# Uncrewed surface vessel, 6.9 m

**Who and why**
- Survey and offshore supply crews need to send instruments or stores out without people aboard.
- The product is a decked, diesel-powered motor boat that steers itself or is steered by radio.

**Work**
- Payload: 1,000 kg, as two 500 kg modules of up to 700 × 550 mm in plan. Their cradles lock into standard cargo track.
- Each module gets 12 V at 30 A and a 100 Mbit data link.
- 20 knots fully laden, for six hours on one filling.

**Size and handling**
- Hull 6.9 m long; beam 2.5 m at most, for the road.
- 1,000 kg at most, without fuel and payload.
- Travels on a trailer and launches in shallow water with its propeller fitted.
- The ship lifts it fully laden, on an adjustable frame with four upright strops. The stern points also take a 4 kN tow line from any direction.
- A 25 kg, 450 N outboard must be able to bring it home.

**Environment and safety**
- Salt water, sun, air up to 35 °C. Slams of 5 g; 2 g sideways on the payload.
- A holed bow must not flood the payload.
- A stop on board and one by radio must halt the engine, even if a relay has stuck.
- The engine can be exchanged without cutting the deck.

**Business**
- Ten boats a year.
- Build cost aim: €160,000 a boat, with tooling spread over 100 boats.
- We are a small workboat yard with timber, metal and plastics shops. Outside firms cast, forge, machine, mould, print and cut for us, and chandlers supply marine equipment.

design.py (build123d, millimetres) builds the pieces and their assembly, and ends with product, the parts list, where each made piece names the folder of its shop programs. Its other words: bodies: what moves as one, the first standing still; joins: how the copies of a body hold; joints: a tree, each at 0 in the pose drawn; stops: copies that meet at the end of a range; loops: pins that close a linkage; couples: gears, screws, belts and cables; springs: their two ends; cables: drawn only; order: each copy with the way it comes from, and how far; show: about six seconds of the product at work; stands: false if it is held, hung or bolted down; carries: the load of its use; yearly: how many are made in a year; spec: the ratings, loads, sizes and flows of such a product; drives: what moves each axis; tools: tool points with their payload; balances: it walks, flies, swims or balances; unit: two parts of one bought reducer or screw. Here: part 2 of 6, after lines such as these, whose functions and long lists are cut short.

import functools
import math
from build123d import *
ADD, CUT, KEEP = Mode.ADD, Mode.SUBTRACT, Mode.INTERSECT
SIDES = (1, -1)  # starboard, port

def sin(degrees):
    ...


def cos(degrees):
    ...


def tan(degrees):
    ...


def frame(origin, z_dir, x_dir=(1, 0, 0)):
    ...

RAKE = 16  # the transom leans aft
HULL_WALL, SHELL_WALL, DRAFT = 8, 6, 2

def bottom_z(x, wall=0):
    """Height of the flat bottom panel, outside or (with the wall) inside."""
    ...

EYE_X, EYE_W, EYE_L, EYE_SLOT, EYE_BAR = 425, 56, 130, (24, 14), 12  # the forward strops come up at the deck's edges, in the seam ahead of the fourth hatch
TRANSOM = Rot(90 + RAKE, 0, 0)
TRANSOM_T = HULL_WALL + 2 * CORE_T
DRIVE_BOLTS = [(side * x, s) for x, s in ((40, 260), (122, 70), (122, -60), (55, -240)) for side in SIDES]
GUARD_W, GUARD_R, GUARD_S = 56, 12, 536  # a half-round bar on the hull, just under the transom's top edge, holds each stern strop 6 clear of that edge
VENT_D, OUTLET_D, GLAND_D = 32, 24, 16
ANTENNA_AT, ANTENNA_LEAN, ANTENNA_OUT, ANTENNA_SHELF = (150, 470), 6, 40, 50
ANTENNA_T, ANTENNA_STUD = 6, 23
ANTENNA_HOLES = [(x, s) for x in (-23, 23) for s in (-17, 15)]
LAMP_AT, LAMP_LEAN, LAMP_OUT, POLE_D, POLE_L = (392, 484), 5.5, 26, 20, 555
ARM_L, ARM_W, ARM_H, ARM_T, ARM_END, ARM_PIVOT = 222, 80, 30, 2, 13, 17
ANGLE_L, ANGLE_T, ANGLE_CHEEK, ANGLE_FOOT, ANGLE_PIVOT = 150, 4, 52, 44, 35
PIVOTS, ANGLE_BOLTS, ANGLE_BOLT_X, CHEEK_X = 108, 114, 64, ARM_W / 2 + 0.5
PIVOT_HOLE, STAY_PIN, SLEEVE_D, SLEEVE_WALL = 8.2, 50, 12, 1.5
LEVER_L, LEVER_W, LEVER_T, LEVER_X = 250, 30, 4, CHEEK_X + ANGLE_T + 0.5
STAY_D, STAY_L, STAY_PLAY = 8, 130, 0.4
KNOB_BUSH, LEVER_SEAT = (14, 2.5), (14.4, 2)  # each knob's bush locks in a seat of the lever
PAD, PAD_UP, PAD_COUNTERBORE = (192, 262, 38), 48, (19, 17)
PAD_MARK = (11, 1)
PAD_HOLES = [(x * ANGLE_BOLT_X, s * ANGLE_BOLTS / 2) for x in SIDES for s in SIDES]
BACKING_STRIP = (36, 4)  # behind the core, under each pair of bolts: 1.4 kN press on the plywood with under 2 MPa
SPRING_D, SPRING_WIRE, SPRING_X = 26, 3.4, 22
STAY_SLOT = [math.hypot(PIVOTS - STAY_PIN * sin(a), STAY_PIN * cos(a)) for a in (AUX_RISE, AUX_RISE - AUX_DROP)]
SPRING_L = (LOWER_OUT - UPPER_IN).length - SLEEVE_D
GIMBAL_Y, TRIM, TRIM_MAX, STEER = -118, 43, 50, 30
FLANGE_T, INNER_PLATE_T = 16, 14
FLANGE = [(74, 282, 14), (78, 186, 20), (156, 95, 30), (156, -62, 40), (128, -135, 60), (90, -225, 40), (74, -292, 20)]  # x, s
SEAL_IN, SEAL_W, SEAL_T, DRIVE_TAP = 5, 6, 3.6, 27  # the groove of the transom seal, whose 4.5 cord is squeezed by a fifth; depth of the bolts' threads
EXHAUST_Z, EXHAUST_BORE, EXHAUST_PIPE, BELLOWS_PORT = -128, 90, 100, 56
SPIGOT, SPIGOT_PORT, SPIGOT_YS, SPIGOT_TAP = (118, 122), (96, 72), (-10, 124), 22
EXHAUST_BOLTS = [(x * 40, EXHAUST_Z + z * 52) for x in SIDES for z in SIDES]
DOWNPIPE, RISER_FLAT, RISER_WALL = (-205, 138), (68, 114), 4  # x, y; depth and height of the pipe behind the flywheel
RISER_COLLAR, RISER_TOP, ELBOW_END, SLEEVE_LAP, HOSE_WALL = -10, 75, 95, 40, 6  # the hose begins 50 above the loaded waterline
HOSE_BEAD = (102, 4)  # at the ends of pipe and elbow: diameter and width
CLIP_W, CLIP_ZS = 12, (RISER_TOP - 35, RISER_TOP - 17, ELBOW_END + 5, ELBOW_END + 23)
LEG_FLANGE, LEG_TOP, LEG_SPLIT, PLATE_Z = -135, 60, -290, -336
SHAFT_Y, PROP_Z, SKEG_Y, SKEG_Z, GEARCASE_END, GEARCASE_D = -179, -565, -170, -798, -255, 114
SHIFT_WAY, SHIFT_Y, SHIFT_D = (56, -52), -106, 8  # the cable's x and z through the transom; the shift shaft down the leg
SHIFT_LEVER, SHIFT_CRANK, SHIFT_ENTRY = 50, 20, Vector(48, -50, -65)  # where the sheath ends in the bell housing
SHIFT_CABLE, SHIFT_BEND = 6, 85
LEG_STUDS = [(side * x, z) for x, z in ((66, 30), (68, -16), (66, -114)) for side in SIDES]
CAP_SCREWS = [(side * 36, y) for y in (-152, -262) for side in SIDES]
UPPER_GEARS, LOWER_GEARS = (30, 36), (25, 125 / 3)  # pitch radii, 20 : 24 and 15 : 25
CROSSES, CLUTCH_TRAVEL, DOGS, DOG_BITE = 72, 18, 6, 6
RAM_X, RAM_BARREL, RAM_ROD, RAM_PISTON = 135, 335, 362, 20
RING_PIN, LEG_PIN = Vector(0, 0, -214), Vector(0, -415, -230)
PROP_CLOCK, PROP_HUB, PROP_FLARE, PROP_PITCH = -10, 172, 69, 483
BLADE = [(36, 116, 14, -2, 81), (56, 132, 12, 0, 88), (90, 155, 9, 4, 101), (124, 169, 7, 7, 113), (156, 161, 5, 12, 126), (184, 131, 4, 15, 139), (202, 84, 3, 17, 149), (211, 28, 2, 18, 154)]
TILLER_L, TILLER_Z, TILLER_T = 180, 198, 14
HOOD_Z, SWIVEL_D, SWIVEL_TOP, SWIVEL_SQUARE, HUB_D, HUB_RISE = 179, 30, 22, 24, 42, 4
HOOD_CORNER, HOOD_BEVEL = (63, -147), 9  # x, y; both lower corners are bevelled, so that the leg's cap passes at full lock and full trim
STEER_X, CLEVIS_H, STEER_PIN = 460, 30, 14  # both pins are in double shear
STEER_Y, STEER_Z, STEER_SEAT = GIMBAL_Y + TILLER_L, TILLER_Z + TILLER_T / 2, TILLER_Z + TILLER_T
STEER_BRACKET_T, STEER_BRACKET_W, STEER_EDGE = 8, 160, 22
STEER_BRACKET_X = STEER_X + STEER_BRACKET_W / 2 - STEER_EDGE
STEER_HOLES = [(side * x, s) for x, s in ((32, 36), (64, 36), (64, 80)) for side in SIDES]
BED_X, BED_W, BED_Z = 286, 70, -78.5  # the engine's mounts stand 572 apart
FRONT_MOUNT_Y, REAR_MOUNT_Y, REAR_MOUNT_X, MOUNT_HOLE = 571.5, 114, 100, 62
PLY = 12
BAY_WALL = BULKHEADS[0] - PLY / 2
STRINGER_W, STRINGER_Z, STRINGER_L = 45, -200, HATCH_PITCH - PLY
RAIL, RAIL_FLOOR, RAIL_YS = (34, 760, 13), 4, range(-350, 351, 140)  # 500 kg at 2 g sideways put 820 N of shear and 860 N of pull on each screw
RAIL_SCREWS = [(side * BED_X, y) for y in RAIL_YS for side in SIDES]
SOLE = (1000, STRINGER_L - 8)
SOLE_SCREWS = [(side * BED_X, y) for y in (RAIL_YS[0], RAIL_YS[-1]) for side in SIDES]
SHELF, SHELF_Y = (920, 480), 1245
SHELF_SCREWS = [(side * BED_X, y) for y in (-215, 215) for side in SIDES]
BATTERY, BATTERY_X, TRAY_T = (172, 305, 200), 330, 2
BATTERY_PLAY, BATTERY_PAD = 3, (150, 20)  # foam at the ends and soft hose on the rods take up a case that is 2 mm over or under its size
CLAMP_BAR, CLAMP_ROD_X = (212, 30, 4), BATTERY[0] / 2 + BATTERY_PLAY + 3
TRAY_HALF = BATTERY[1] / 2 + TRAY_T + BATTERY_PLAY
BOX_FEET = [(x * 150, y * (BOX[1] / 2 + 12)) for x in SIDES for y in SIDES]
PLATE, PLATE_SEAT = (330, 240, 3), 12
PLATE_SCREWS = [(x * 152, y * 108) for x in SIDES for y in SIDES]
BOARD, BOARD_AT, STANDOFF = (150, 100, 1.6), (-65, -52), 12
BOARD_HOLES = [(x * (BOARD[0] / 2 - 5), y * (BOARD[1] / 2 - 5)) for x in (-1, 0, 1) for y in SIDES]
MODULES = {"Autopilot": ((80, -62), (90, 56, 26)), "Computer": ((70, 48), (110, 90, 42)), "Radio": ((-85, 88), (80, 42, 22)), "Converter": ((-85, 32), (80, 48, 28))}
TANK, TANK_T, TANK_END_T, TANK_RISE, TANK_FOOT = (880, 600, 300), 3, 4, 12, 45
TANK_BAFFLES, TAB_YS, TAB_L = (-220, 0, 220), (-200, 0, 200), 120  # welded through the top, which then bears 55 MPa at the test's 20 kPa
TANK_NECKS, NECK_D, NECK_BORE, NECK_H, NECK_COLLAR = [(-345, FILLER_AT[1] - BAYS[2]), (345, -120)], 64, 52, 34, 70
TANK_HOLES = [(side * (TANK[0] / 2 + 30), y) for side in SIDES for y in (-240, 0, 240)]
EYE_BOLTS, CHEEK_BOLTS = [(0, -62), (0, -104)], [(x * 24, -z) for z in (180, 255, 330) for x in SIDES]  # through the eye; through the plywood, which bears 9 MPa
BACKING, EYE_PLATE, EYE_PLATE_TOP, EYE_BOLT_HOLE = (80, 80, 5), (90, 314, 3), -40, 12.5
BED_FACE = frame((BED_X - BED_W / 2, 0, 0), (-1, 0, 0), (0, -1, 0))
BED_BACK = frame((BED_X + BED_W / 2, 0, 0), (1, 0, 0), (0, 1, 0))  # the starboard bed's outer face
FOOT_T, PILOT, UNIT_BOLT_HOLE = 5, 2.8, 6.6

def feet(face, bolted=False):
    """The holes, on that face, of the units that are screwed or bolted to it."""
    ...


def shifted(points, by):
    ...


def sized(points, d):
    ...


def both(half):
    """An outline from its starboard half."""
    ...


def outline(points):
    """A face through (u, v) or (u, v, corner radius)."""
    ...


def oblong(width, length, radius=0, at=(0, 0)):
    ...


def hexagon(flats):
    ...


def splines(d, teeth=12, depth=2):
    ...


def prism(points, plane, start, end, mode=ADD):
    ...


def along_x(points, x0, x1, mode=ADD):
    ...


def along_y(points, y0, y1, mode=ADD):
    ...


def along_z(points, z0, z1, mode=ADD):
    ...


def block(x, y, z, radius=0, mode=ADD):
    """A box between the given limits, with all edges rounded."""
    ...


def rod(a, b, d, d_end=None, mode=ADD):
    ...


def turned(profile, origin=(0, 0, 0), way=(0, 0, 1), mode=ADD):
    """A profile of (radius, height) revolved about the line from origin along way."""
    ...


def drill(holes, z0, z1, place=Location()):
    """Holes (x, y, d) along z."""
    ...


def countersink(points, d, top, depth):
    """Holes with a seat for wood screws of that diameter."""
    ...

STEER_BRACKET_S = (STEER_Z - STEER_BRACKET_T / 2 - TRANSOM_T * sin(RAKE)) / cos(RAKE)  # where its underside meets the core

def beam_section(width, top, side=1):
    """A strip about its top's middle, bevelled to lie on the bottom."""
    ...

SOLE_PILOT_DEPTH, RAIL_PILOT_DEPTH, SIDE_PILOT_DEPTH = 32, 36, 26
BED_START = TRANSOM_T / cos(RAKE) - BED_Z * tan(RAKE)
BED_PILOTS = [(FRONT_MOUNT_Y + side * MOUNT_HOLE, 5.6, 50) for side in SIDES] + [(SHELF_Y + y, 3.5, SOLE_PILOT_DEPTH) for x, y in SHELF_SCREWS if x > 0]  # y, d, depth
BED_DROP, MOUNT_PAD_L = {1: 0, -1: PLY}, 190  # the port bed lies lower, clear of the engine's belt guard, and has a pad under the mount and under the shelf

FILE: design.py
LIMBER_D, LIMBER_Y = 24, 250  # lets the bilge water through to the pumps
LIMBER_Z = round(bottom_z(BED_X + BED_W / 2, HULL_WALL) + 16) - BED_Z
BED_SIDE_PILOTS = [(end, end * u, z - BED_Z) for end, face in ((-1, BED_FACE), (1, BED_BACK)) for u, z in feet(face)]  # inner or outer face, y, z


def bed_section(side):
    return [(x, min(z, -BED_DROP[side])) for x, z in beam_section(BED_W, BED_Z, side)]


def engine_bed(side):
    with BuildPart() as bed:
        along_y(bed_section(side), BED_START, BAY_WALL)
        split(bisect_by=Plane(origin=(0, BED_START, 0), z_dir=(0, cos(RAKE), sin(RAKE))))
        for y, d, depth in BED_PILOTS:
            drill([(0, y, d)], -depth, 0)
        rod((-BED_W / 2, LIMBER_Y, LIMBER_Z), (BED_W / 2, LIMBER_Y, LIMBER_Z), LIMBER_D, mode=CUT)
        for end, y, z in BED_SIDE_PILOTS if side > 0 else []:
            rod((end * BED_W / 2, y, z), (end * (BED_W / 2 - SIDE_PILOT_DEPTH), y, z), PILOT, mode=CUT)
    return bed.part


def make_starboard_bed():
    return engine_bed(1)


def make_port_bed():
    return engine_bed(-1)


def pad_pilots(middle, length):
    """The bed's pilot holes that pass through a pad at that place."""
    return [(0, y - middle, d) for y, d, _ in BED_PILOTS if abs(y - middle) < length / 2]


def make_mount_pad():
    return plate(oblong(BED_W, MOUNT_PAD_L, 6), PLY, pad_pilots(FRONT_MOUNT_Y, MOUNT_PAD_L))


def make_shelf_pad():
    return plate(oblong(BED_W, SHELF[1], 6), PLY, pad_pilots(SHELF_Y, SHELF[1]))


STRINGER_PILOTS = [(0, y, 3.7) for y in RAIL_YS]
STRINGER_LIMBER_Z = LIMBER_Z + BED_Z - STRINGER_Z


def make_stringer():
    with BuildPart() as stringer:
        along_y(beam_section(STRINGER_W, STRINGER_Z), -STRINGER_L / 2, STRINGER_L / 2)
        drill(STRINGER_PILOTS, -RAIL_PILOT_DEPTH, 0)
        rod((-STRINGER_W / 2, 0, STRINGER_LIMBER_Z), (STRINGER_W / 2, 0, STRINGER_LIMBER_Z), LIMBER_D, mode=CUT)
    return stringer.part


def screwed_panel(size, screws, holes=()):
    with BuildPart() as panel:
        along_z(oblong(*size, 20), 0, PLY)
        countersink(screws, 5, PLY, PLY)
        if holes:
            drill(holes, 0, PLY)
    return panel.part


def make_sole():
    return plate(oblong(*SOLE, 20), PLY, sized(RAIL_SCREWS, 6.5))


def make_tank_sole():
    return screwed_panel(SOLE, SOLE_SCREWS, sized(TANK_HOLES, 6.6))


CLAMP_RODS = [(side * BATTERY_X + k * CLAMP_ROD_X, 0) for side in SIDES for k in SIDES]


def make_shelf():
    return screwed_panel(SHELF, SHELF_SCREWS, sized(BOX_FEET, PILOT) + sized(CLAMP_RODS, 6.6))


# ================================================================ bent sheet
# The base lies on z = 0 between two values of y. A leg (length from the outer corner, angle) rises at its end 1 or -1.
# Holes: (leg or 0 for the base, x, distance along it, diameter).
STEER_CORNER_Y = (TRANSOM * Pos(0, STEER_BRACKET_S, -TRANSOM_T)).position.Y
BENT = {
    "Bracket angle": dict(width=ANGLE_L, t=ANGLE_T, r=5, corner=10, base=(-ANGLE_FOOT, 0), legs={1: (ANGLE_CHEEK, 90)},
                          holes=[hole for x in SIDES for hole in ((0, x * ANGLE_BOLTS / 2, CHEEK_X - ANGLE_BOLT_X, 6.6), (1, x * PIVOTS / 2, ANGLE_PIVOT, PIVOT_HOLE))]
                                + [(1, 0, ANGLE_PIVOT, PIVOT_HOLE)]),
    "Bracket arm": dict(width=ARM_L + 2 * ARM_END, t=ARM_T, r=2, corner=8, base=(-ARM_W / 2, ARM_W / 2), legs={1: (ARM_H, 90), -1: (ARM_H, 90)},
                        holes=[(leg, x * along, ARM_PIVOT, d) for leg in SIDES for x in SIDES for along, d in ((ARM_L / 2, SLEEVE_D + 0.2), (ARM_L / 2 - STAY_PIN, PIVOT_HOLE))]),
    "Antenna foot": dict(width=66, t=ANTENNA_T, r=9, corner=6, base=(-29, ANTENNA_SHELF), legs={1: (76, 90 + ANTENNA_LEAN)},
                         holes=[(0, 0, 0, GLAND_D + 9), (1, 0, ANTENNA_OUT, 12.5), *[(0, x, s, 5.5) for x, s in ANTENNA_HOLES]]),
    "Steering bracket": dict(width=STEER_BRACKET_W, t=STEER_BRACKET_T, r=12, corner=18, base=(-100, 0), legs={1: (88, 90 - RAKE)},
                             holes=[(1, STEER_X - STEER_BRACKET_X, STEER_Y - STEER_CORNER_Y, STEER_PIN + 0.2), *[(0, x, -s, 8.5) for x, s in STEER_HOLES]]),
    "Tank body": dict(width=TANK[0], t=TANK_T, r=4, corner=0, base=(-TANK[1] / 2, TANK[1] / 2), legs={1: (TANK[2], 90), -1: (TANK[2], 90)}, holes=[]),
    "Tank end": dict(width=TANK[1] + 12, t=TANK_END_T, r=5, corner=6, base=(-TANK_FOOT, 0), legs={1: (TANK_RISE + TANK[2] + TANK_T + 6, 90)},
                     holes=[(0, y, TANK[0] / 2 - x, 6.6) for x, y in TANK_HOLES if x > 0]),
    "Battery tray": dict(width=CLAMP_BAR[0], t=TRAY_T, r=2, corner=8, base=(-TRAY_HALF, TRAY_HALF), legs={1: (30, 90), -1: (30, 90)},
                         holes=[(0, x * CLAMP_ROD_X, 0, 6.6) for x in SIDES]),
}


def setback(spec, end):
    return (spec["r"] + spec["t"]) * tan(spec["legs"][end][1] / 2) if end in spec["legs"] else 0


def leg_frame(spec, end):
    return Pos(0, spec["base"][end > 0], 0) * Rot(0, 0, 90 - 90 * end) * Rot(spec["legs"][end][1], 0, 0)


def bent(name):
    spec = BENT[name]
    half, t, r = spec["width"] / 2, spec["t"], spec["r"]
    corner = [spec["corner"]] if spec["corner"] else []
    flat = {end: spec["base"][end > 0] - end * setback(spec, end) for end in SIDES}
    with BuildPart() as sheet:
        along_z([(x, flat[end], *([] if end in spec["legs"] else corner)) for x, end in ((half, 1), (-half, 1), (-half, -1), (half, -1))], 0, t)
        for end, (length, angle) in spec["legs"].items():
            section = Plane.XZ.offset(-flat[end]) * outline(oblong(2 * half, t, 0, (0, t / 2)))
            revolve(section, Axis((0, flat[end], r + t), (end, 0, 0)), angle)
            start = setback(spec, end)
            prism([(half, start), (half, length, *corner), (-half, length, *corner), (-half, start)], Plane(leg_frame(spec, end)), 0, t)
        for end, *hole in spec["holes"]:
            drill([hole], 0, t, leg_frame(spec, end) if end else Location())
    return sheet.part


def make_bracket_angle():
    return bent("Bracket angle")


def make_bracket_arm():
    return bent("Bracket arm")


def make_antenna_foot():
    return bent("Antenna foot")


def make_steering_bracket():
    return bent("Steering bracket")


def make_tank_body():
    return bent("Tank body")


def make_tank_end():
    return bent("Tank end")


def make_battery_tray():
    return bent("Battery tray")


# ================================================================ flat, turned and sawn pieces
def plate(points, t, holes=()):
    with BuildPart() as flat:
        along_z(points, 0, t)
        if holes:
            drill(holes, 0, t)
    return flat.part


def make_bracket_lever():
    """A slotted stay on the lower outer pivot; the knobs lock it to the upper arm in the seat at either end of the slot."""
    with BuildPart() as lever:
        with BuildSketch():
            with Locations((LEVER_L / 2, 0)):
                SlotCenterToCenter(LEVER_L, LEVER_W)
            with Locations((sum(STAY_SLOT) / 2, 0)):
                SlotCenterToCenter(STAY_SLOT[1] - STAY_SLOT[0] - STAY_PLAY, STAY_D + STAY_PLAY, mode=CUT)
        extrude(amount=LEVER_T)
        drill([(0, 0, PIVOT_HOLE), (LEVER_L, 0, 6.6)], 0, LEVER_T)
        drill([(x, 0, LEVER_SEAT[0]) for x in STAY_SLOT], LEVER_T - LEVER_SEAT[1], LEVER_T)
    return lever.part


GRIP_D, GRIP_TAP, GRIP_DRILL = 12, 14, 18


def make_lever_grip():
    with BuildPart() as grip:
        rod((0, 0, -LEVER_X), (0, 0, LEVER_X), GRIP_D)
        for end in SIDES:
            rod((0, 0, end * LEVER_X), (0, 0, end * (LEVER_X - GRIP_TAP)), 6, mode=CUT)
            rod((0, 0, end * LEVER_X), (0, 0, end * (LEVER_X - GRIP_DRILL)), 5, mode=CUT)
    return grip.part


def make_pivot_sleeve():
    """Keeps the cheeks apart under the bolt, and the arm turns on it."""
    return ring(SLEEVE_D, SLEEVE_D - 2 * SLEEVE_WALL, 2 * CHEEK_X)


def make_stay_spacer():
    """Tapped: it locks the stay rod to the arm against the nut inside, so that the knob doesn't squeeze the arm's flanges."""
    return ring(24, STAY_D, LEVER_X - ARM_W / 2)


def make_bracket_spring():
    # Its hooks lie round the upper inner and the lower outer sleeve, and aren't drawn
    return ring(SPRING_D, SPRING_D - 2 * SPRING_WIRE, SPRING_L)


PAD_CORNER, PAD_EDGE = 14, 6


def make_motor_pad():
    with BuildPart() as pad:
        along_z(oblong(*PAD[:2], PAD_CORNER, (0, PAD_UP)), 0, PAD[2])
        fillet(pad.faces().sort_by(Axis.Z)[-1].edges(), PAD_EDGE)
        drill(sized(PAD_HOLES, 6.6), 0, PAD[2])
        drill(sized(PAD_HOLES, PAD_COUNTERBORE[0]), PAD[2] - PAD_COUNTERBORE[1], PAD[2])
        drill([(0, 0, PAD_MARK[0])], PAD[2] - PAD_MARK[1], PAD[2])
    return pad.part


POLE_WALL = 2.5


def make_lamp_pole():
    return ring(POLE_D, POLE_D - 2 * POLE_WALL, POLE_L)


def make_backing_plate():
    return plate(oblong(*BACKING[:2], 10), BACKING[2], [(0, 0, 12.5)])


def make_backing_strip():
    with BuildPart() as strip:
        with BuildSketch():
            SlotCenterToCenter(ANGLE_BOLTS, BACKING_STRIP[0], rotation=90)
        extrude(amount=BACKING_STRIP[1])
        drill([(0, side * ANGLE_BOLTS / 2, 6.6) for side in SIDES], 0, BACKING_STRIP[1])
    return strip.part


def make_forward_eye():
    """A chainplate that stands in a notch of the bulkhead, with its top flush with the deck; a rope strop goes through its slot."""
    with BuildPart() as eye:
        along_z(both([(EYE_W / 2, 0, 14), (EYE_W / 2, -EYE_L, 6)]), 0, PLY)
        with BuildSketch():
            with Locations((0, -EYE_BAR - EYE_SLOT[1] / 2)):
                SlotOverall(*EYE_SLOT)
        extrude(amount=PLY, mode=CUT)
        drill(sized(EYE_BOLTS, EYE_BOLT_HOLE), 0, PLY)
    return eye.part


def make_eye_plate():
    """One on each face of the bulkhead, so that the eye pulls in its plane."""
    return plate(oblong(*EYE_PLATE[:2], 10, (0, EYE_PLATE_TOP - EYE_PLATE[1] / 2)), EYE_PLATE[2], sized(EYE_BOLTS + CHEEK_BOLTS, EYE_BOLT_HOLE))


def make_chafe_guard():
    """A half-round bar, bonded by its flat; a stern strop bends round it."""
    half = GUARD_W / 2
    with BuildPart() as guard:
        turned([(0, -half), (GUARD_R, -half, 4), (GUARD_R, half, 4), (0, half)], way=(1, 0, 0))
        split(bisect_by=Plane.XY)
    return guard.part


def make_tank_bearer():
    """Carries the tank's bottom, straight over a stringer."""
    return plate(oblong(STRINGER_W, TANK[1] - 20, 6), TANK_RISE)


def make_battery_pad():
    return plate(oblong(*BATTERY_PAD, 2), BATTERY_PLAY)


def make_rod_sleeve():
    return ring(6 + 2 * BATTERY_PLAY, 6, BATTERY[2])


def make_clamp_bar():
    return plate(oblong(*CLAMP_BAR[:2], 8), CLAMP_BAR[2], [(x * CLAMP_ROD_X, 0, 6.6) for x in SIDES])


def make_tank_top():
    with BuildPart() as top:
        along_z(oblong(*TANK[:2]), 0, TANK_T)
        for x in TANK_BAFFLES:
            for y in TAB_YS:
                along_z(oblong(TANK_T + 0.4, TAB_L + 1, 0, (x, y)), 0, TANK_T, CUT)
        drill(sized(TANK_NECKS, NECK_BORE), 0, TANK_T)
    return top.part


def make_tank_baffle():
    """Fuel passes its lower corners, and air its upper ones."""
    half, high = TANK[1] / 2 - TANK_T, TANK[2] - TANK_T
    with BuildPart() as baffle:
        along_z(both([(half - 40, 0), (half, 40), (half, high - 20), (half - 20, high)]), 0, TANK_T)
        for y in TAB_YS:
            along_z(oblong(TAB_L, 2 * TANK_T, 0, (y, high)), 0, TANK_T)
        drill([(x, high / 2, 120) for x in (-180, 0, 180)], 0, TANK_T)
    return baffle.part


NECK_SEAT, NECK_RELIEF, NECK_PITCH = 12, 4, 2


def make_tank_neck():
    """M64 x 2, for the filler cap and for the pick-up's ring."""
    r, bore = NECK_D / 2, NECK_BORE / 2
    with BuildPart() as neck:
        turned([(bore, 0), (NECK_COLLAR / 2, 0), (NECK_COLLAR / 2, NECK_SEAT), (r - 1.5, NECK_SEAT), (r - 1.5, NECK_SEAT + NECK_RELIEF), (r, NECK_SEAT + NECK_RELIEF),
                (r, NECK_H - 1.5), (r - 1.5, NECK_H), (bore, NECK_H)])
    return neck.part


PIN_HEAD, PIN_SHOULDER, PIN_THREAD, PIN_RELIEF, PIN_PLAY = (22, 6), CLEVIS_H, 17, 3, 0.05


def make_steering_pin():
    """A shoulder pin through each clevis of the actuator; its M10 tail only keeps it in. The shoulder is on z = 0."""
    r, head = (STEER_PIN - PIN_PLAY) / 2, PIN_HEAD[0] / 2
    with BuildPart() as pin:
        turned([(0, -PIN_THREAD), (4, -PIN_THREAD), (5, 1 - PIN_THREAD), (5, -PIN_RELIEF), (3.9, -PIN_RELIEF), (3.9, 0), (r - 0.5, 0), (r, 0.5), (r, PIN_SHOULDER),
                (head, PIN_SHOULDER), (head, PIN_SHOULDER + PIN_HEAD[1]), (0, PIN_SHOULDER + PIN_HEAD[1])])
    return pin.part


MODULE_SCREWS = [(x + side * (size[0] / 2 + 6), y) for (x, y), size in MODULES.values() for side in SIDES]
STANDOFFS, STANDOFF_SEAT = shifted(BOARD_HOLES, BOARD_AT), 4.2


def make_mounting_plate():
    return plate(oblong(*PLATE[:2], 6), PLATE[2], sized(PLATE_SCREWS, 4.5) + sized(MODULE_SCREWS, 3) + sized(STANDOFFS, STANDOFF_SEAT))


def make_relay_board():
    return plate(oblong(*BOARD[:2]), BOARD[2], sized(BOARD_HOLES, 3.2))


# ================================================================ sterndrive (bought)
def ring(outside, bore, length):
    with BuildPart() as part:
        rod((0, 0, 0), (0, 0, length), outside)
        rod((0, 0, 0), (0, 0, length), bore, mode=CUT)
    return part.part


NIPPLE = Pos(144, -22, -56) * Rot(0, 90, 0)


def make_grease_nipple():
    with BuildPart() as nipple:
        turned([(0, -6), (3, -6), (3, 0), (2.4, 0), (2.4, 8), (3.3, 10), (2, 13), (0, 13)])
        along_z(hexagon(10), 0, 4)
    return nipple.part


def seal_ring(play, mode):
    with BuildSketch(Plane(TRANSOM)) as cord:
        for inward, how in ((SEAL_IN + play, ADD), (SEAL_IN + SEAL_W - play, CUT)):
            add(offset(outline(both(FLANGE)), -inward, mode=Mode.PRIVATE), mode=how)
    extrude(cord.sketch, SEAL_T, dir=Plane(TRANSOM).z_dir, mode=mode)


def make_transom_seal():
    """As squeezed between flange and skin."""
    with BuildPart() as seal:
        seal_ring(0.3, ADD)
    return seal.part


SWIVEL_SEAL, BOOT_SEAT, BOOT_END = (40, 7), (-15, -7), -95  # outside and height; from and to along y


def about_exhaust(size, radius, more=0):
    return oblong(size[0] + 2 * more, size[1] + 2 * more, radius + more, (0, EXHAUST_Z))

def exhaust_cord(play, mode):
    """The groove round the port in the spigot's face, or with play the cord in it."""
    with BuildSketch(Plane.XZ.offset(-SPIGOT_YS[1])) as cord:
        for more, how in ((8 - play, ADD), (3 + play, CUT)):
            add(Plane.XY * outline(about_exhaust(SPIGOT_PORT, 14, more)), mode=how)
    extrude(cord.sketch, 2.8, mode=mode)


def make_gimbal_housing():
    """Four ways pass its flange: the shaft and the shift cable in their bellows, the exhaust in its spigot, and the tiller, whose chamber is dry above the swivel seal."""
    with BuildPart() as housing:
        along_y(both([(56, 252, 10), (HOOD_CORNER[0], 176, 10), (144, 74, 30), (144, -66, 30), (116, -128, 60), (78, -205, 60), (60, -268, 10)]), -160, 100)
        along_x([(100, 256), (-80, 256), (-143, 241, 6), (HOOD_CORNER[1], HOOD_Z), (-122, HOOD_Z), (-117, 70), (-116, -98, 20), (-30, -150, 30), (5, -205, 30), (5, -246), (-160, -246), (-160, -268), (100, -268)], -160, 160, KEEP)
        along_y(both([(50, HOOD_Z), (136, 71, 24), (136, -64, 24), (109, -124, 50), (71, -202, 50), (56, -246)]), -160, 100, CUT)
        for side in SIDES:
            prism(oblong(56, 56), Plane((side * HOOD_CORNER[0], HOOD_CORNER[1], HOOD_Z), z_dir=(side, -2, -2)), -HOOD_BEVEL, HOOD_BEVEL, CUT)
        block((-70, 70), (-170, -125), (-270, -240), mode=CUT)
        for side in SIDES:  # the lower lug tapers to its pin
            along_z([(side * 70, 5), (side * 22, GIMBAL_Y), (side * 22, -170), (side * 70, -170)], -270, -240, CUT)
        rod((0, GIMBAL_Y, -268), (0, GIMBAL_Y, -246), 44)
        prism(both(FLANGE), Plane(TRANSOM), 0, FLANGE_T)
        add([Solid.make_cylinder(10, DRIVE_TAP + 5, Plane((x, s, 0))).moved(TRANSOM) for x, s in DRIVE_BOLTS[2:]])
        rod((0, 30, 0), (0, -40, 0), 108)
        rod((SHIFT_WAY[0], 8, SHIFT_WAY[1]), (SHIFT_WAY[0], BOOT_SEAT[0], SHIFT_WAY[1]), 22)
        split(bisect_by=Plane(TRANSOM))
        along_y(about_exhaust(SPIGOT, 14), *SPIGOT_YS)
        turned([(0, -60), (20, -60), (20, 12), (34, 12), (34, 30), (44, 30), (44, 41), (0, 41)], way=(0, -1, 0), mode=CUT)
        along_y(about_exhaust(SPIGOT_PORT, 14), SPIGOT_YS[0] + 4, SPIGOT_YS[1], CUT)
        rod((0, SPIGOT_YS[0], EXHAUST_Z), (0, 0, EXHAUST_Z), BELLOWS_PORT, mode=CUT)
        along_z(oblong(84, 33, 4, (0, 11.5)), EXHAUST_Z - SPIGOT[1] / 2, EXHAUST_Z, CUT)  # three relief ports to the sea, 5500 mm2 beside the leg's 780
        along_x([(y, EXHAUST_Z + z, 3) for y, z in ((-5, 30), (10, 30), (27, -30), (-5, -30))], -SPIGOT[0] / 2, SPIGOT[0] / 2, CUT)
        for x, z in EXHAUST_BOLTS:
            rod((x, SPIGOT_YS[1] - SPIGOT_TAP, z), (x, SPIGOT_YS[1], z), 8, mode=CUT)
        exhaust_cord(0, CUT)
        rod((SHIFT_WAY[0], 40, SHIFT_WAY[1]), (SHIFT_WAY[0], -20, SHIFT_WAY[1]), 14, mode=CUT)
        along_z(both([(15, GIMBAL_Y - HUB_D / 2 - 1, 10), (46, -82), (57, -60), (57, -30)]), TILLER_Z - HUB_RISE - 1, STEER_SEAT + HUB_RISE + 1, CUT)
        turned([(0, HOOD_Z), (SWIVEL_SEAL[0] / 2, HOOD_Z), (SWIVEL_SEAL[0] / 2, HOOD_Z + SWIVEL_SEAL[1]), (SWIVEL_D / 2 + 0.05, HOOD_Z + SWIVEL_SEAL[1]), (SWIVEL_D / 2 + 0.05, STEER_Z),
                (SWIVEL_TOP / 2 + 0.05, STEER_Z), (SWIVEL_TOP / 2 + 0.05, 237), (0, 237)], (0, GIMBAL_Y, 0), mode=CUT)
        rod((0, GIMBAL_Y, -270), (0, GIMBAL_Y, -240), 20.1, mode=CUT)
        drill(sized(DRIVE_BOLTS, 10), 0, DRIVE_TAP, TRANSOM)
        drill([(0, 0, 6)], -6, 1, NIPPLE)
        seal_ring(0, CUT)
    return housing.part


def make_swivel_seal():
    return ring(SWIVEL_SEAL[0], SWIVEL_D + 0.04, SWIVEL_SEAL[1])


def make_exhaust_seal():
    """A cord of 3.5, as squeezed between spigot and pipe."""
    with BuildPart() as seal:
        exhaust_cord(0.3, ADD)
    return seal.part


RISER_BEND, RISER_FACE = RISER_COLLAR - EXHAUST_Z, SPIGOT_YS[1] + RISER_FLAT[0]
EXHAUST_SEAT = SPIGOT_YS[1] + 72  # of the bolts' heads


def riser_section(turn, wall):
    """Round the bend the pipe goes from flat to round."""
    share = (1 - cos(2 * turn)) / 2
    flat, round_end = (*RISER_FLAT, 16, RISER_FACE - RISER_FLAT[0] / 2), (EXHAUST_PIPE - 2, EXHAUST_PIPE - 2, EXHAUST_PIPE / 2 - 2, DOWNPIPE[1])
    deep, high, corner, y = (a + (b - a) * share for a, b in zip(flat, round_end))
    centre = (DOWNPIPE[0] + RISER_BEND * (1 - sin(turn)), y, RISER_COLLAR - RISER_BEND * cos(turn))
    return frame(centre, (-cos(turn), 0, sin(turn)), (0, 1, 0)) * outline(oblong(deep - 2 * wall, high - 2 * wall, corner - wall)).outer_wire()


def make_exhaust_pipe():
    """Bolted to the gimbal housing, it rises above the waterline."""
    # The shutter in it, which keeps a following sea from the engine, isn't drawn
    (x, y), knee = DOWNPIPE, DOWNPIPE[0] + RISER_BEND
    with BuildPart() as pipe:
        along_y(about_exhaust(SPIGOT, 14), SPIGOT_YS[1], SPIGOT_YS[1] + 8)
        rod((x, y, RISER_COLLAR - 3), (x, y, RISER_COLLAR + 3), EXHAUST_PIPE + 8)
        rod((x, y, RISER_TOP - HOSE_BEAD[1]), (x, y, RISER_TOP), HOSE_BEAD[0])
        for wall, d, mode in ((0, EXHAUST_PIPE, ADD), (RISER_WALL, EXHAUST_BORE - 2, CUT)):
            along_x(oblong(*[v - 2 * wall for v in RISER_FLAT], 16 - wall, (RISER_FACE - RISER_FLAT[0] / 2, EXHAUST_Z)), knee, RISER_FLAT[1] / 2 - wall, mode)
            add(Solid.make_loft([riser_section(turn, wall) for turn in range(0, 91, 15)]), mode=mode)
            rod((x, y, RISER_COLLAR), (x, y, RISER_TOP), d, mode=mode)
        rod((x, y, RISER_COLLAR + 2), (x, y, RISER_TOP), EXHAUST_BORE, mode=CUT)
        along_y(about_exhaust(SPIGOT_PORT, 14), SPIGOT_YS[1], SPIGOT_YS[1] + 20, CUT)
        for d, mode in ((17, ADD), (9, CUT)):
            for u, z in EXHAUST_BOLTS:
                rod((u, SPIGOT_YS[1], z), (u, EXHAUST_SEAT, z), d, mode=mode)
    return pipe.part


def make_exhaust_sleeve():
    """A hump hose from the pipe to the engine's elbow: it gives as the engine is aligned, grows and shakes."""
    r, low, high, middle = EXHAUST_PIPE / 2, RISER_TOP - SLEEVE_LAP, ELBOW_END + SLEEVE_LAP, (RISER_TOP + ELBOW_END) / 2
    inside = [(r, low), (r, RISER_TOP + 2), (r + 6, middle, 5), (r, ELBOW_END - 2), (r, high)]
    outside = [(r + HOSE_WALL, z) for z in (low, RISER_TOP - 2, ELBOW_END + 2, high)]
    with BuildPart() as hose:
        turned([*inside, *outside[:1:-1], (r + HOSE_WALL + 9, middle, 10), *outside[1::-1]])
    return hose.part


def make_exhaust_clip():
    r = EXHAUST_PIPE / 2 + HOSE_WALL
    with BuildPart() as clip:
        rod((0, 0, 0), (0, 0, CLIP_W), 2 * r + 1.6)
        block((-r - 11, -r + 2), (-11, 11), (0, CLIP_W), 2)  # its worm
        rod((-r - 6, 11, CLIP_W / 2), (-r - 6, 17, CLIP_W / 2), 8)
        drill([(0, 0, 2 * r)], 0, CLIP_W)
    return clip.part


def make_shift_bellows():
    """Clipped to its seat on the housing, and to the sheath of the shift cable; it folds up by 40 as the leg comes down."""
    (end, start), grip = BOOT_SEAT, SHIFT_CABLE / 2
    folds = [(11 - 0.4 * k - 2 * (k % 2), end - 5 * k) for k in range(1, 14)]
    with BuildPart() as boot:
        turned([(11, start), (11, end), *folds, (grip, BOOT_END + 10), (grip, BOOT_END), (grip + 2, BOOT_END), (grip + 2, BOOT_END + 10),
                *[(r + 2, y) for r, y in folds[::-1]], (13, end), (13, start)], way=(0, 1, 0))
    return boot.part


RING_BOSS_Z = 146


def make_gimbal_ring():
    with BuildPart() as gimbal:
        along_y(both([(32, HOOD_Z - 0.5, 12), (118, 76, 40), (118, -60, 30), (104, -105, 40), (104, -232, 14), (24, -245.5)]), -20, 20)
        along_y(both([(24, RING_BOSS_Z, 15), (95, 68, 30), (95, -60, 30), (82, -110, 30), (78, -194, 20)]), -20, 20, CUT)
        fillet(gimbal.faces().filter_by(Plane.XZ).edges(), 5)
        for side in SIDES:  # cheeks that take the leg's side thrust
            along_x([(0, -170), (-128, -172, 14), (-118, -216, 40), (-62, -250, 40), (0, -238)], *sorted((side * 67, side * 77)))
        rod(RING_PIN - (RAM_X - 20.3, 0, 0), RING_PIN + (RAM_X - 20.3, 0, 0), 38)
        rod((0, 0, RING_BOSS_Z), (0, 0, HOOD_Z - 0.5), 54)
        rod(RING_PIN - (130, 0, 0), RING_PIN + (130, 0, 0), 20, mode=CUT)
        rod((-130, 0, 0), (130, 0, 0), 20, mode=CUT)
        along_z(oblong(SWIVEL_D, SWIVEL_D, 4), RING_BOSS_Z - 1, HOOD_Z, CUT)
        rod((0, 0, -246), (0, 0, -228), 20, mode=CUT)
    return gimbal.part


HUB_ZS = TILLER_Z - HUB_RISE, STEER_SEAT + HUB_RISE


def make_swivel_shaft():
    """It goes in from below: one square drives the ring, and a smaller one takes the tiller."""
    # The pinch bolts on both squares aren't drawn
    with BuildPart() as shaft:
        along_z(oblong(SWIVEL_SQUARE, SWIVEL_SQUARE, 5), *HUB_ZS)
        along_z(oblong(SWIVEL_D, SWIVEL_D, 4), RING_BOSS_Z + 1, HOOD_Z - 0.5)
        rod((0, 0, HOOD_Z - 0.5), (0, 0, HUB_ZS[0]), SWIVEL_D)
        rod((0, 0, HUB_ZS[1]), (0, 0, 236), SWIVEL_TOP)
    return shaft.part


def make_lower_pin():
    with BuildPart() as pin:
        rod((0, 0, -267), (0, 0, -228), 20)
    return pin.part


def make_tiller():
    with BuildPart() as tiller:
        rod((0, 0, HUB_ZS[0]), (0, 0, HUB_ZS[1]), HUB_D)
        along_z(both([(HUB_D / 2 - 1, 0), (15, 70), (15, 130), (19, TILLER_L + 18, 17)]), TILLER_Z, STEER_SEAT)
        along_z(oblong(SWIVEL_SQUARE, SWIVEL_SQUARE, 5), *HUB_ZS, CUT)
        drill([(0, TILLER_L, STEER_PIN)], TILLER_Z, STEER_SEAT)
    return tiller.part


def make_hinge_pin():
    with BuildPart() as pin:
        rod((77, 0, 0), (118, 0, 0), 20)
    return pin.part


def make_trim_sender():
    with BuildPart() as sender:
        turned([(0, 118), (27, 118), (27, 123, 2), (22, 129, 3), (0, 129)], way=(1, 0, 0))
        block((117, 130), (-20, 20), (-30, 30), mode=KEEP)
    return sender.part


LEG_FACE = both([(44, 66, 14), (80, 44, 12), (80, -128, 12), (58, -160, 8)])
# The engine has its own sea water pump. The leg's pump only cools the leg, and spills at the water port; the tubes between them aren't drawn
EXHAUST_PORT, WATER_PORT = (0, -115, 52), (-50, -70, 20)
SHIFT_SEAL, LEVER_FLOOR = (16, 6), SHIFT_ENTRY.Z - 5  # outside and height


def make_bell_housing():
    """The shift lever swings in a dry pocket, which the leg's flange closes."""
    with BuildPart() as bell:
        along_y(LEG_FACE, LEG_FLANGE, LEG_FLANGE + 18)
        rod((0, LEG_FLANGE, 0), (0, -62, 0), 124)
        rod((0, LEG_FLANGE, EXHAUST_PORT[1]), (0, -95, EXHAUST_PORT[1]), 68)
        for side in SIDES:
            along_x([(22, 22, 21), (LEG_FLANGE, 22), (LEG_FLANGE, -70), (22, -24, 21)], *sorted((side * 76, side * 94.5)))
            along_x([(LEG_FLANGE, -50), (-24, -20), (-24, -105, 30), (-50, -142, 20), (LEG_FLANGE + 18, -142), (LEG_FLANGE, -124)], *sorted((side * 72, side * 79)))  # skirts
            along_x([(LEG_FLANGE, -150), (-110, -150), (-70, -200, 10), (-80, -225, 10), (LEG_FLANGE, -225)], *sorted((side * 48, side * 58)))
        along_z([(-11, LEG_FLANGE), (60, LEG_FLANGE), (60, -68, 4), (35, -68), (0, -95), (-11, -95)], LEVER_FLOOR - 6, LEVER_FLOOR + 14)
        rod((0, SHIFT_Y, LEVER_FLOOR), (0, SHIFT_Y, EXHAUST_PORT[1]), 21)
        rod(SHIFT_ENTRY, SHIFT_ENTRY - (0, 20, 0), 14)  # the sheath's end is screwed in here
        along_z([(-7, LEG_FLANGE), (56, LEG_FLANGE), (56, -73), (38, -73), (2, -98), (-7, -98)], LEVER_FLOOR, LEVER_FLOOR + 10, CUT)
        rod(SHIFT_ENTRY, SHIFT_ENTRY - (0, 25, 0), SHIFT_CABLE, mode=CUT)
        drill([(0, SHIFT_Y, SHIFT_D + 0.1)], -160, LEVER_FLOOR)
        drill([(0, SHIFT_Y, SHIFT_SEAL[0])], LEVER_FLOOR - SHIFT_SEAL[1], LEVER_FLOOR)
        turned([(0, 61), (46, 61), (46, 76), (40.05, 76), (40.05, 136), (0, 136)], way=(0, -1, 0), mode=CUT)
        rod((-100, 0, 0), (100, 0, 0), 20.1, mode=CUT)
        for x, z, d in (EXHAUST_PORT, WATER_PORT, *sized(LEG_STUDS, 10)):
            rod((x, LEG_FLANGE, z), (x, -90 if d > 10 else LEG_FLANGE + 15, z), d, mode=CUT)
    return bell.part


LEG_PLAN = both([(22, -45, 18), (48, -100, 80), (56, -210, 300), (48, -330, 300), (22, -503, 10)])
SPLIT_BOLTS = [(side * x, y) for x, y in ((68, -195), (54, -70)) for side in SIDES]
PLUGS_AT = [(-186, -122), (-174, 24)]  # y, z: the oil's filler and its vent


def make_upper_housing():
    with BuildPart() as housing:
        along_x([(LEG_FLANGE, -150), (-270, -160), (-325, -205, 80), (-420, -222, 100), (-497, -230, 12), (-503, LEG_SPLIT), (-45, LEG_SPLIT), (-60, -262, 20), (LEG_FLANGE, -238)], -60, 60)
        along_z(LEG_PLAN, LEG_SPLIT, 0, KEEP)
        fillet([e for e in housing.edges() if e.center().Z > -232 and e.center().Y < LEG_FLANGE - 1 and abs(e.center().X) > 15 and e.bounding_box().min.Z > -245], 7)
        along_z(both([(47, LEG_FLANGE), (47, -276, 12)]), -205, LEG_TOP)
        block((-62, 62), (-282, LEG_FLANGE), (-87, -33), 9)
        along_y(LEG_FACE, LEG_FLANGE - 12, LEG_FLANGE)
        along_z(both([(30, -46, 10), (66, -56, 14), (82, -195, 40), (54, -300), (24, -500, 10)]), LEG_SPLIT, LEG_SPLIT + 12)
        for side in SIDES:
            rod(LEG_PIN, LEG_PIN + (side * (RAM_X - 20.3), 0, 0), 62, 36)
        rod((0, LEG_FLANGE, 0), (0, -78, 0), 80)
        along_z(both([(38, LEG_FLANGE - 8, 6), (38, -266, 12)]), -236, -95, CUT)  # exhaust chamber
        along_z(oblong(40, 105, 15, (0, -277)), LEG_SPLIT, -225, CUT)
        rod((0, LEG_FLANGE, EXHAUST_PORT[1]), (0, LEG_FLANGE - 10, EXHAUST_PORT[1]), EXHAUST_PORT[2], mode=CUT)
        rod((0, SHAFT_Y, -240), (0, SHAFT_Y, -90), 44)
        turned([(0, LEG_TOP), (40, LEG_TOP), (40, -45), (26, -45), (26, -61), (15, -61), (15, -250), (38, -250), (38, LEG_SPLIT), (0, LEG_SPLIT)], (0, SHAFT_Y, 0), mode=CUT)
        rod((0, -78, 0), (0, SHAFT_Y, 0), 62, mode=CUT)
        rod(LEG_PIN - (130, 0, 0), LEG_PIN + (130, 0, 0), 20, mode=CUT)
        for x, z in LEG_STUDS:
            rod((x, LEG_FLANGE, z), (x, LEG_FLANGE - 12, z), 10, mode=CUT)
        drill(sized(CAP_SCREWS, 8), LEG_TOP - 14, LEG_TOP)
        drill(sized(SPLIT_BOLTS, 10), LEG_SPLIT, LEG_SPLIT + 12)
        drill([(0, SHIFT_Y, SHIFT_D + 1)], LEG_SPLIT, -235)
        for at in PLUGS_AT:
            rod((41, *at), (47, *at), 10, mode=CUT)
        for z in (-53, -62, -71):  # grooves across the back of the band
            block((-54, 54), (-283, -280.5), (z - 1, z + 1), mode=CUT)
        rod((0, -276, LEG_TOP), (0, -268, LEG_TOP), 14, mode=CUT)  # a notch to prise the cap off
    return housing.part


def make_top_cap():
    with BuildPart() as cap:
        along_z(both([(47, LEG_FLANGE - 2, 7), (47, -276, 12)]), LEG_TOP, LEG_TOP + 16)
        fillet(cap.faces().sort_by(Axis.Z)[-1].edges(), 5)
        along_y(LEG_FACE, LEG_FLANGE - 12, LEG_FLANGE, CUT)
        rod((0, -276, LEG_TOP), (0, -268, LEG_TOP), 14, mode=CUT)
        rod((0, SHAFT_Y, 40), (0, SHAFT_Y, LEG_TOP), 80)
        rod((0, SHAFT_Y, 40), (0, SHAFT_Y, 56), 47, mode=CUT)
        rod((0, SHAFT_Y, 40), (0, SHAFT_Y, 62), 26, mode=CUT)
        drill(sized(CAP_SCREWS, 8), LEG_TOP, LEG_TOP + 16)
        drill(sized(CAP_SCREWS, 14), LEG_TOP + 9, LEG_TOP + 16)
    return cap.part


def foil(rows):
    """A streamlined body through sections (z, nose, tail, thickness)."""
    add(Solid.make_loft([Wire([Edge.make_ellipse((nose - tail) / 2, t / 2, Plane((0, (nose + tail) / 2, z), (0, 1, 0), (0, 0, 1)))]) for z, nose, tail, t in rows]))


ANODE_Y, NEEDLE_Z = -440, PROP_Z + 51
SHAFT_NOSE, CRANK_ZS, CRANK_PIN = -123, (24, 30), 6  # the propeller shaft's front end; the shift crank, above that shaft
# The exhaust duct, 780 mm2 at its narrowest: z, then y and half width at its front and at its back
EXHAUST_DUCT = [(LEG_SPLIT, -224, 20, -329, 20), (-340, -200, 20, -312, 8), (-385, -200, 20, -274, 8), (-455, -200, 18, -245, 8), (-492, -205, 19, -245, 7), (-516, -217, 19, -246, 8),
                (PROP_Z + 33, -224, 19, -247, 16)]


def make_gearcase():
    r = GEARCASE_D / 2
    with BuildPart() as case:
        with BuildSketch(Plane.XY.offset(PROP_Z)):
            with BuildLine():
                Spline((0, 36), (27, 14), (46, -36), (r, -130), tangents=((1, -0.3), (0, -1)))
                Polyline((r, -130), (r, GEARCASE_END), (0, GEARCASE_END), (0, 36))
            make_face()
        revolve(axis=Axis((0, 0, PROP_Z), (0, 1, 0)))
        foil([(PLATE_Z, -12, -335, 58), (-385, -8, -290, 54), (-455, -4, -258, 56), (-510, 2, -253, 68), (PROP_Z + 13, 14, -250, 78)])
        foil([(PROP_Z - 22, 8, -222, 26), (-650, -38, -234, 17), (-728, -108, -252, 11), (SKEG_Z, SKEG_Y, -268, 7)])
        along_z(LEG_PLAN, PLATE_Z, LEG_SPLIT)
        along_z(both([(42, 18, 36), (96, -20, 12), (84, -195, 100), (56, -302), (26, -504, 10)]), LEG_SPLIT - 6, LEG_SPLIT)  # splash plate
        along_z(both([(30, -4, 28), (90, -50, 20), (88, -300, 300), (97, -507, 6)]), PLATE_Z - 6, PLATE_Z + 1)  # anti-ventilation plate
        turned([(0, GEARCASE_END), (46, GEARCASE_END), (46, -142), (36, -142), (36, -124), (17, -124), (17, -60), (0, -60)], (0, 0, PROP_Z), (0, 1, 0), CUT)
        turned([(0, LEG_SPLIT), (23.5, LEG_SPLIT), (23.5, -304), (13, -304), (13, NEEDLE_Z + 20), (20, NEEDLE_Z + 20), (20, NEEDLE_Z), (26.5, NEEDLE_Z),
                (26.5, PROP_Z + 23), (0, PROP_Z + 23)], (0, SHAFT_Y, 0), mode=CUT)
        add(Solid.make_loft([Pos(0, 0, z) * outline(both([(front, y0), (rear, y1)])).outer_wire() for z, y0, front, y1, rear in EXHAUST_DUCT], ruled=True), mode=CUT)
        block((-25, 27), (SHAFT_NOSE, SHIFT_Y + 17), (PROP_Z - 25, PROP_Z + CRANK_ZS[1] + 0.3), 1, CUT)  # for the spool and its crank
        drill([(0, SHIFT_Y, SHIFT_D + 0.1)], PROP_Z, LEG_SPLIT)
        drill([(0, SHIFT_Y, SHIFT_SEAL[0])], LEG_SPLIT - SHIFT_SEAL[1], LEG_SPLIT)
        for z in range(-452, -390, 19):  # water inlets
            rod((-40, -145, z), (40, -145, z), 11, mode=CUT)
        drill(sized(SPLIT_BOLTS, 10), LEG_SPLIT - 6, LEG_SPLIT)
    return case.part


def make_leg_anode():
    with BuildPart() as anode:
        turned([(0, 0), (46, 0), (42, -8, 3), (0, -8)])
    return anode.part


def make_bearing_carrier():
    with BuildPart() as carrier:
        turned([(26, -213), (46, -213), (46, -223), (29, -226), (29, -247), (46, -249), (46, GEARCASE_END), (14.5, GEARCASE_END), (14.5, -250), (20, -250), (20, -234), (14.5, -234),
                (14.5, -228), (26, -228)], way=(0, 1, 0))
        for a in range(0, 360, 45):
            rod((37 * cos(a), -246, 37 * sin(a)), (37 * cos(a), GEARCASE_END, 37 * sin(a)), 13, mode=CUT)
    return carrier.part


def gear_splines():
    return splines(22, 16, 1.2)


def dog_teeth(z0, z1, play, mode):
    """A ring of dogs between two heights, or with play the pockets that take them."""
    for k in range(DOGS):
        prism(oblong(6.5 + 2 * play, 8 + 2 * play, 0, (17.45, 0)), Plane.XY.rotated((0, 0, 360 * k / DOGS)), z0, z1, mode)


def bevel(radius, distance, back, bore=0):
    """A spiral bevel gear as its pitch cone, the apex at the origin, less 0.4 of play in radius. It is splined, or it runs free on a bore and has pockets for the dogs."""
    face = 0.7 * distance
    with BuildPart() as gear:
        turned([(0, face), (0.7 * radius - 0.4, face), (radius - 0.4, distance), (radius - 0.4, distance + back), (0, distance + back)])
        if bore:
            drill([(0, 0, bore)], face, distance + back)
            dog_teeth(face, face + DOG_BITE + 0.3, 0.3, CUT)
        else:
            along_z(gear_splines(), face, distance + back, CUT)
    return gear.part


def make_upper_pinion():
    return bevel(*UPPER_GEARS, 6)


def make_upper_gear():
    return bevel(*UPPER_GEARS[::-1], 14.5)


def make_lower_pinion():
    return bevel(*LOWER_GEARS, 8)


def make_ahead_gear():
    return bevel(*LOWER_GEARS[::-1], 8.5, 28.1)


def make_astern_gear():
    return bevel(*LOWER_GEARS[::-1], 11.5, 28.1)


DOG_L = 1.4 * LOWER_GEARS[0] - CLUTCH_TRAVEL  # its body; at half travel the dogs stand 3 clear of both gears
DOG_PIN_Y, GROOVE_Y = SHAFT_Y - CLUTCH_TRAVEL / 2, SHIFT_Y - CLUTCH_TRAVEL / 2


def make_dog_clutch():
    """Drawn in the ahead gear. At half its travel it is in neutral, and at the end in the astern gear."""
    with BuildPart() as dog:
        rod((0, 0, 0), (0, 0, DOG_L), 42)
        dog_teeth(-DOG_BITE, DOG_L + DOG_BITE, 0, ADD)
        along_z(splines(28.2), 0, DOG_L, CUT)
        rod((-15, 0, DOG_L / 2), (15, 0, DOG_L / 2), 6)  # its cross pin
    return dog.part


def make_shift_spool():
    """The crank's pin runs between its two collars."""
    with BuildPart() as spool:
        rod((0, GROOVE_Y + 6, 0), (0, DOG_PIN_Y + 3.1, 0), 7.9)
        for side in SIDES:
            rod((0, GROOVE_Y + side * (CRANK_PIN / 2 + 0.05), 0), (0, GROOVE_Y + side * 6, 0), 2 * SHIFT_CRANK + CRANK_PIN)
    return spool.part


def make_shift_shaft():
    """The cable pulls the lever at its top, and the crank at its foot slides the spool."""
    # The coupling at which it parts when the leg comes off isn't drawn
    low, high = (PROP_Z + z for z in CRANK_ZS)
    with BuildPart() as shaft:
        rod((0, 0, low), (0, 0, SHIFT_ENTRY.Z), SHIFT_D)
        for reach, z0, z1 in ((SHIFT_LEVER, SHIFT_ENTRY.Z - 3, SHIFT_ENTRY.Z + 3), (SHIFT_CRANK, low, high)):
            with BuildSketch(Plane.XY.offset(z0)):
                with Locations((reach / 2, 0)):
                    SlotCenterToCenter(reach, 10)
            extrude(amount=z1 - z0)
        rod((SHIFT_CRANK, 0, PROP_Z - 5), (SHIFT_CRANK, 0, low), CRANK_PIN)
    return shaft.part


def make_shift_seal():
    """One keeps the sea from the lever's pocket, the other from the gear oil."""
    return ring(SHIFT_SEAL[0], SHIFT_D + 0.04, SHIFT_SEAL[1])


def fork(end, way, pin):
    """Two ears round a cross's pin (along x or z) at y = end, and their bridge on the side that way points to."""
    points = [(-11, -11, 10.9), (36, -11), (36, 11), (-11, 11, 10.9)]
    plane = Plane((0, end, 0), (0, way, 0), pin)
    prism(points, plane, -33, 33)
    prism(oblong(48, 30), plane, -24, 24, CUT)
    rod(Vector(0, end, 0) - Vector(pin) * 34, Vector(0, end, 0) + Vector(pin) * 34, 14.06, mode=CUT)


def make_input_shaft():
    with BuildPart() as shaft:
        fork(0, 1, (1, 0, 0))
        rod((0, 30, 0), (0, 180, 0), 26)
        along_y(splines(26), 180, 255)
    return shaft.part


def make_joint_cross():
    with BuildPart() as cross:
        for way in (Vector(1, 0, 0), Vector(0, 0, 1)):
            turned([(0, -33), (7, -33), (7, -23.9), (9, -23.9), (8, -12), (8, 12), (9, 23.9), (7, 23.9), (7, 33), (0, 33)], way=way)
        block((-10, 10), (-10, 10), (-10, 10), 3)
    return cross.part


def make_centre_yoke():
    with BuildPart() as yoke:
        fork(0, -1, (0, 0, 1))
        fork(-CROSSES, 1, (0, 0, 1))
    return yoke.part


def make_pinion_shaft():
    with BuildPart() as shaft:
        fork(-CROSSES / 2, -1, (1, 0, 0))
        rod((0, -66, 0), (0, SHAFT_Y + UPPER_GEARS[1] + 6, 0), 30)
        along_y(gear_splines(), SHAFT_Y + 0.7 * UPPER_GEARS[1], -66)
    return shaft.part


def make_vertical_shaft():
    with BuildPart() as shaft:
        along_z(gear_splines(), PROP_Z + 0.7 * LOWER_GEARS[1], -0.7 * UPPER_GEARS[0])
        rod((0, 0, PROP_Z + LOWER_GEARS[1] + 8), (0, 0, -UPPER_GEARS[0] - 14.5), 22)
        rod((0, 0, -0.7 * UPPER_GEARS[0]), (0, 0, 58), 22)
    return shaft.part


PROP_FRONT, PROP_BOSS, PROP_TAIL = GEARCASE_END - 2, 118, 165
PROP_SPLINES = 15, 1.2  # teeth and depth; at 610 N m their root bears 270 MPa in shear


def make_propeller_shaft():
    gap = 0.7 * LOWER_GEARS[0]
    with BuildPart() as shaft:
        rod((0, SHAFT_NOSE, 0), (0, SHAFT_Y + gap, 0), 28)
        along_y(splines(28), SHAFT_Y - gap, SHAFT_Y + gap)
        rod((0, SHAFT_Y - gap, 0), (0, PROP_FRONT, 0), 28)
        along_y(splines(25, *PROP_SPLINES), PROP_FRONT - PROP_BOSS - 6, PROP_FRONT)
        rod((0, PROP_FRONT, 0), (0, PROP_FRONT - PROP_TAIL, 0), 18)
        rod((0, SHAFT_NOSE, 0), (0, SHAFT_Y - gap, 0), 8, mode=CUT)  # for the shift spool
        block((-15, 15), (DOG_PIN_Y - 3.1, DOG_PIN_Y + CLUTCH_TRAVEL + 3.1), (-3.1, 3.1), mode=CUT)
    return shaft.part


def blade_section(r, chord, thickness, skew, rake):
    """A lens on the helix of that radius; at root and tip it lies flat."""
    angle = math.degrees(math.atan2(PROP_PITCH, 2 * math.pi * r))

    def place(along, off):
        round_about, y = along * cos(angle) + off * sin(angle), off * cos(angle) - along * sin(angle) - rake
        flat = r in (BLADE[0][0], BLADE[-1][0])
        return Vector(round_about * flat, y, r).rotate(Axis.Y, skew + (0 if flat else math.degrees(round_about / r)))

    return Wire([Edge.make_spline([place(side * x * chord / 2, side * (1 - x * x) * thickness / 2) for x in (-1, -0.5, 0, 0.5, 1)]) for side in SIDES])


def make_propeller():
    """Three blades, left-handed; the exhaust leaves through the hub."""
    r, blade = GEARCASE_D / 2, Solid.make_loft([blade_section(*row) for row in BLADE])
    with BuildPart() as propeller:
        turned([(0, 0), (r, 0), (r, PROP_HUB - 28, 40), (PROP_FLARE, PROP_HUB), (0, PROP_HUB)], way=(0, -1, 0))
        add([blade.rotate(Axis.Y, PROP_CLOCK + a) for a in (0, 120, 240)])
        turned([(0, -1), (r - 4, -1), (r - 4, PROP_HUB - 27, 40), (PROP_FLARE - 3, PROP_HUB + 1), (0, PROP_HUB + 1)], way=(0, -1, 0), mode=CUT)
        rod((0, 0, 0), (0, -PROP_BOSS, 0), 52)
        for a in (60, 180, 300):  # ribs
            prism(oblong(7, 32, 0, (0, 39)), Plane.XZ.rotated((0, PROP_CLOCK + a, 0)), 6, 100)
        along_y(splines(25.1, *PROP_SPLINES), -PROP_BOSS, 0, CUT)
    return propeller.part


def make_spline_washer():
    with BuildPart() as washer:
        rod((0, 0, 0), (0, -8, 0), 60)
        along_y(splines(25.1, *PROP_SPLINES), -8, 0, CUT)
    return washer.part


def make_tab_washer():
    with BuildPart() as washer:
        rod((0, 0, 0), (0, 0, 2), 42)
        for a in range(0, 180, 60):
            prism(oblong(58, 8), Plane.XY.rotated((0, 0, a)), 0, 2)
        drill([(0, 0, 18.5)], 0, 2)
    return washer.part


def make_water_pump():
    return ring(76, 22.4, 38)


def make_gimbal_bearing():
    return ring(68, 26.06, 18)


def make_pinion_bearing():
    return ring(62, 30.04, 16)


def make_shaft_bearing():
    return ring(47, 22.04, 14)


def make_gear_bearing():
    return ring(52, 22.04, 16)


def make_needle_bearing():
    return ring(40, 22.04, 20)


def make_nose_bearing():
    return ring(72, 28.04, 18)


def make_carrier_bearing():
    return ring(52, 28.04, 15)


def make_shaft_seal():
    return ring(40, 28.04, 16)
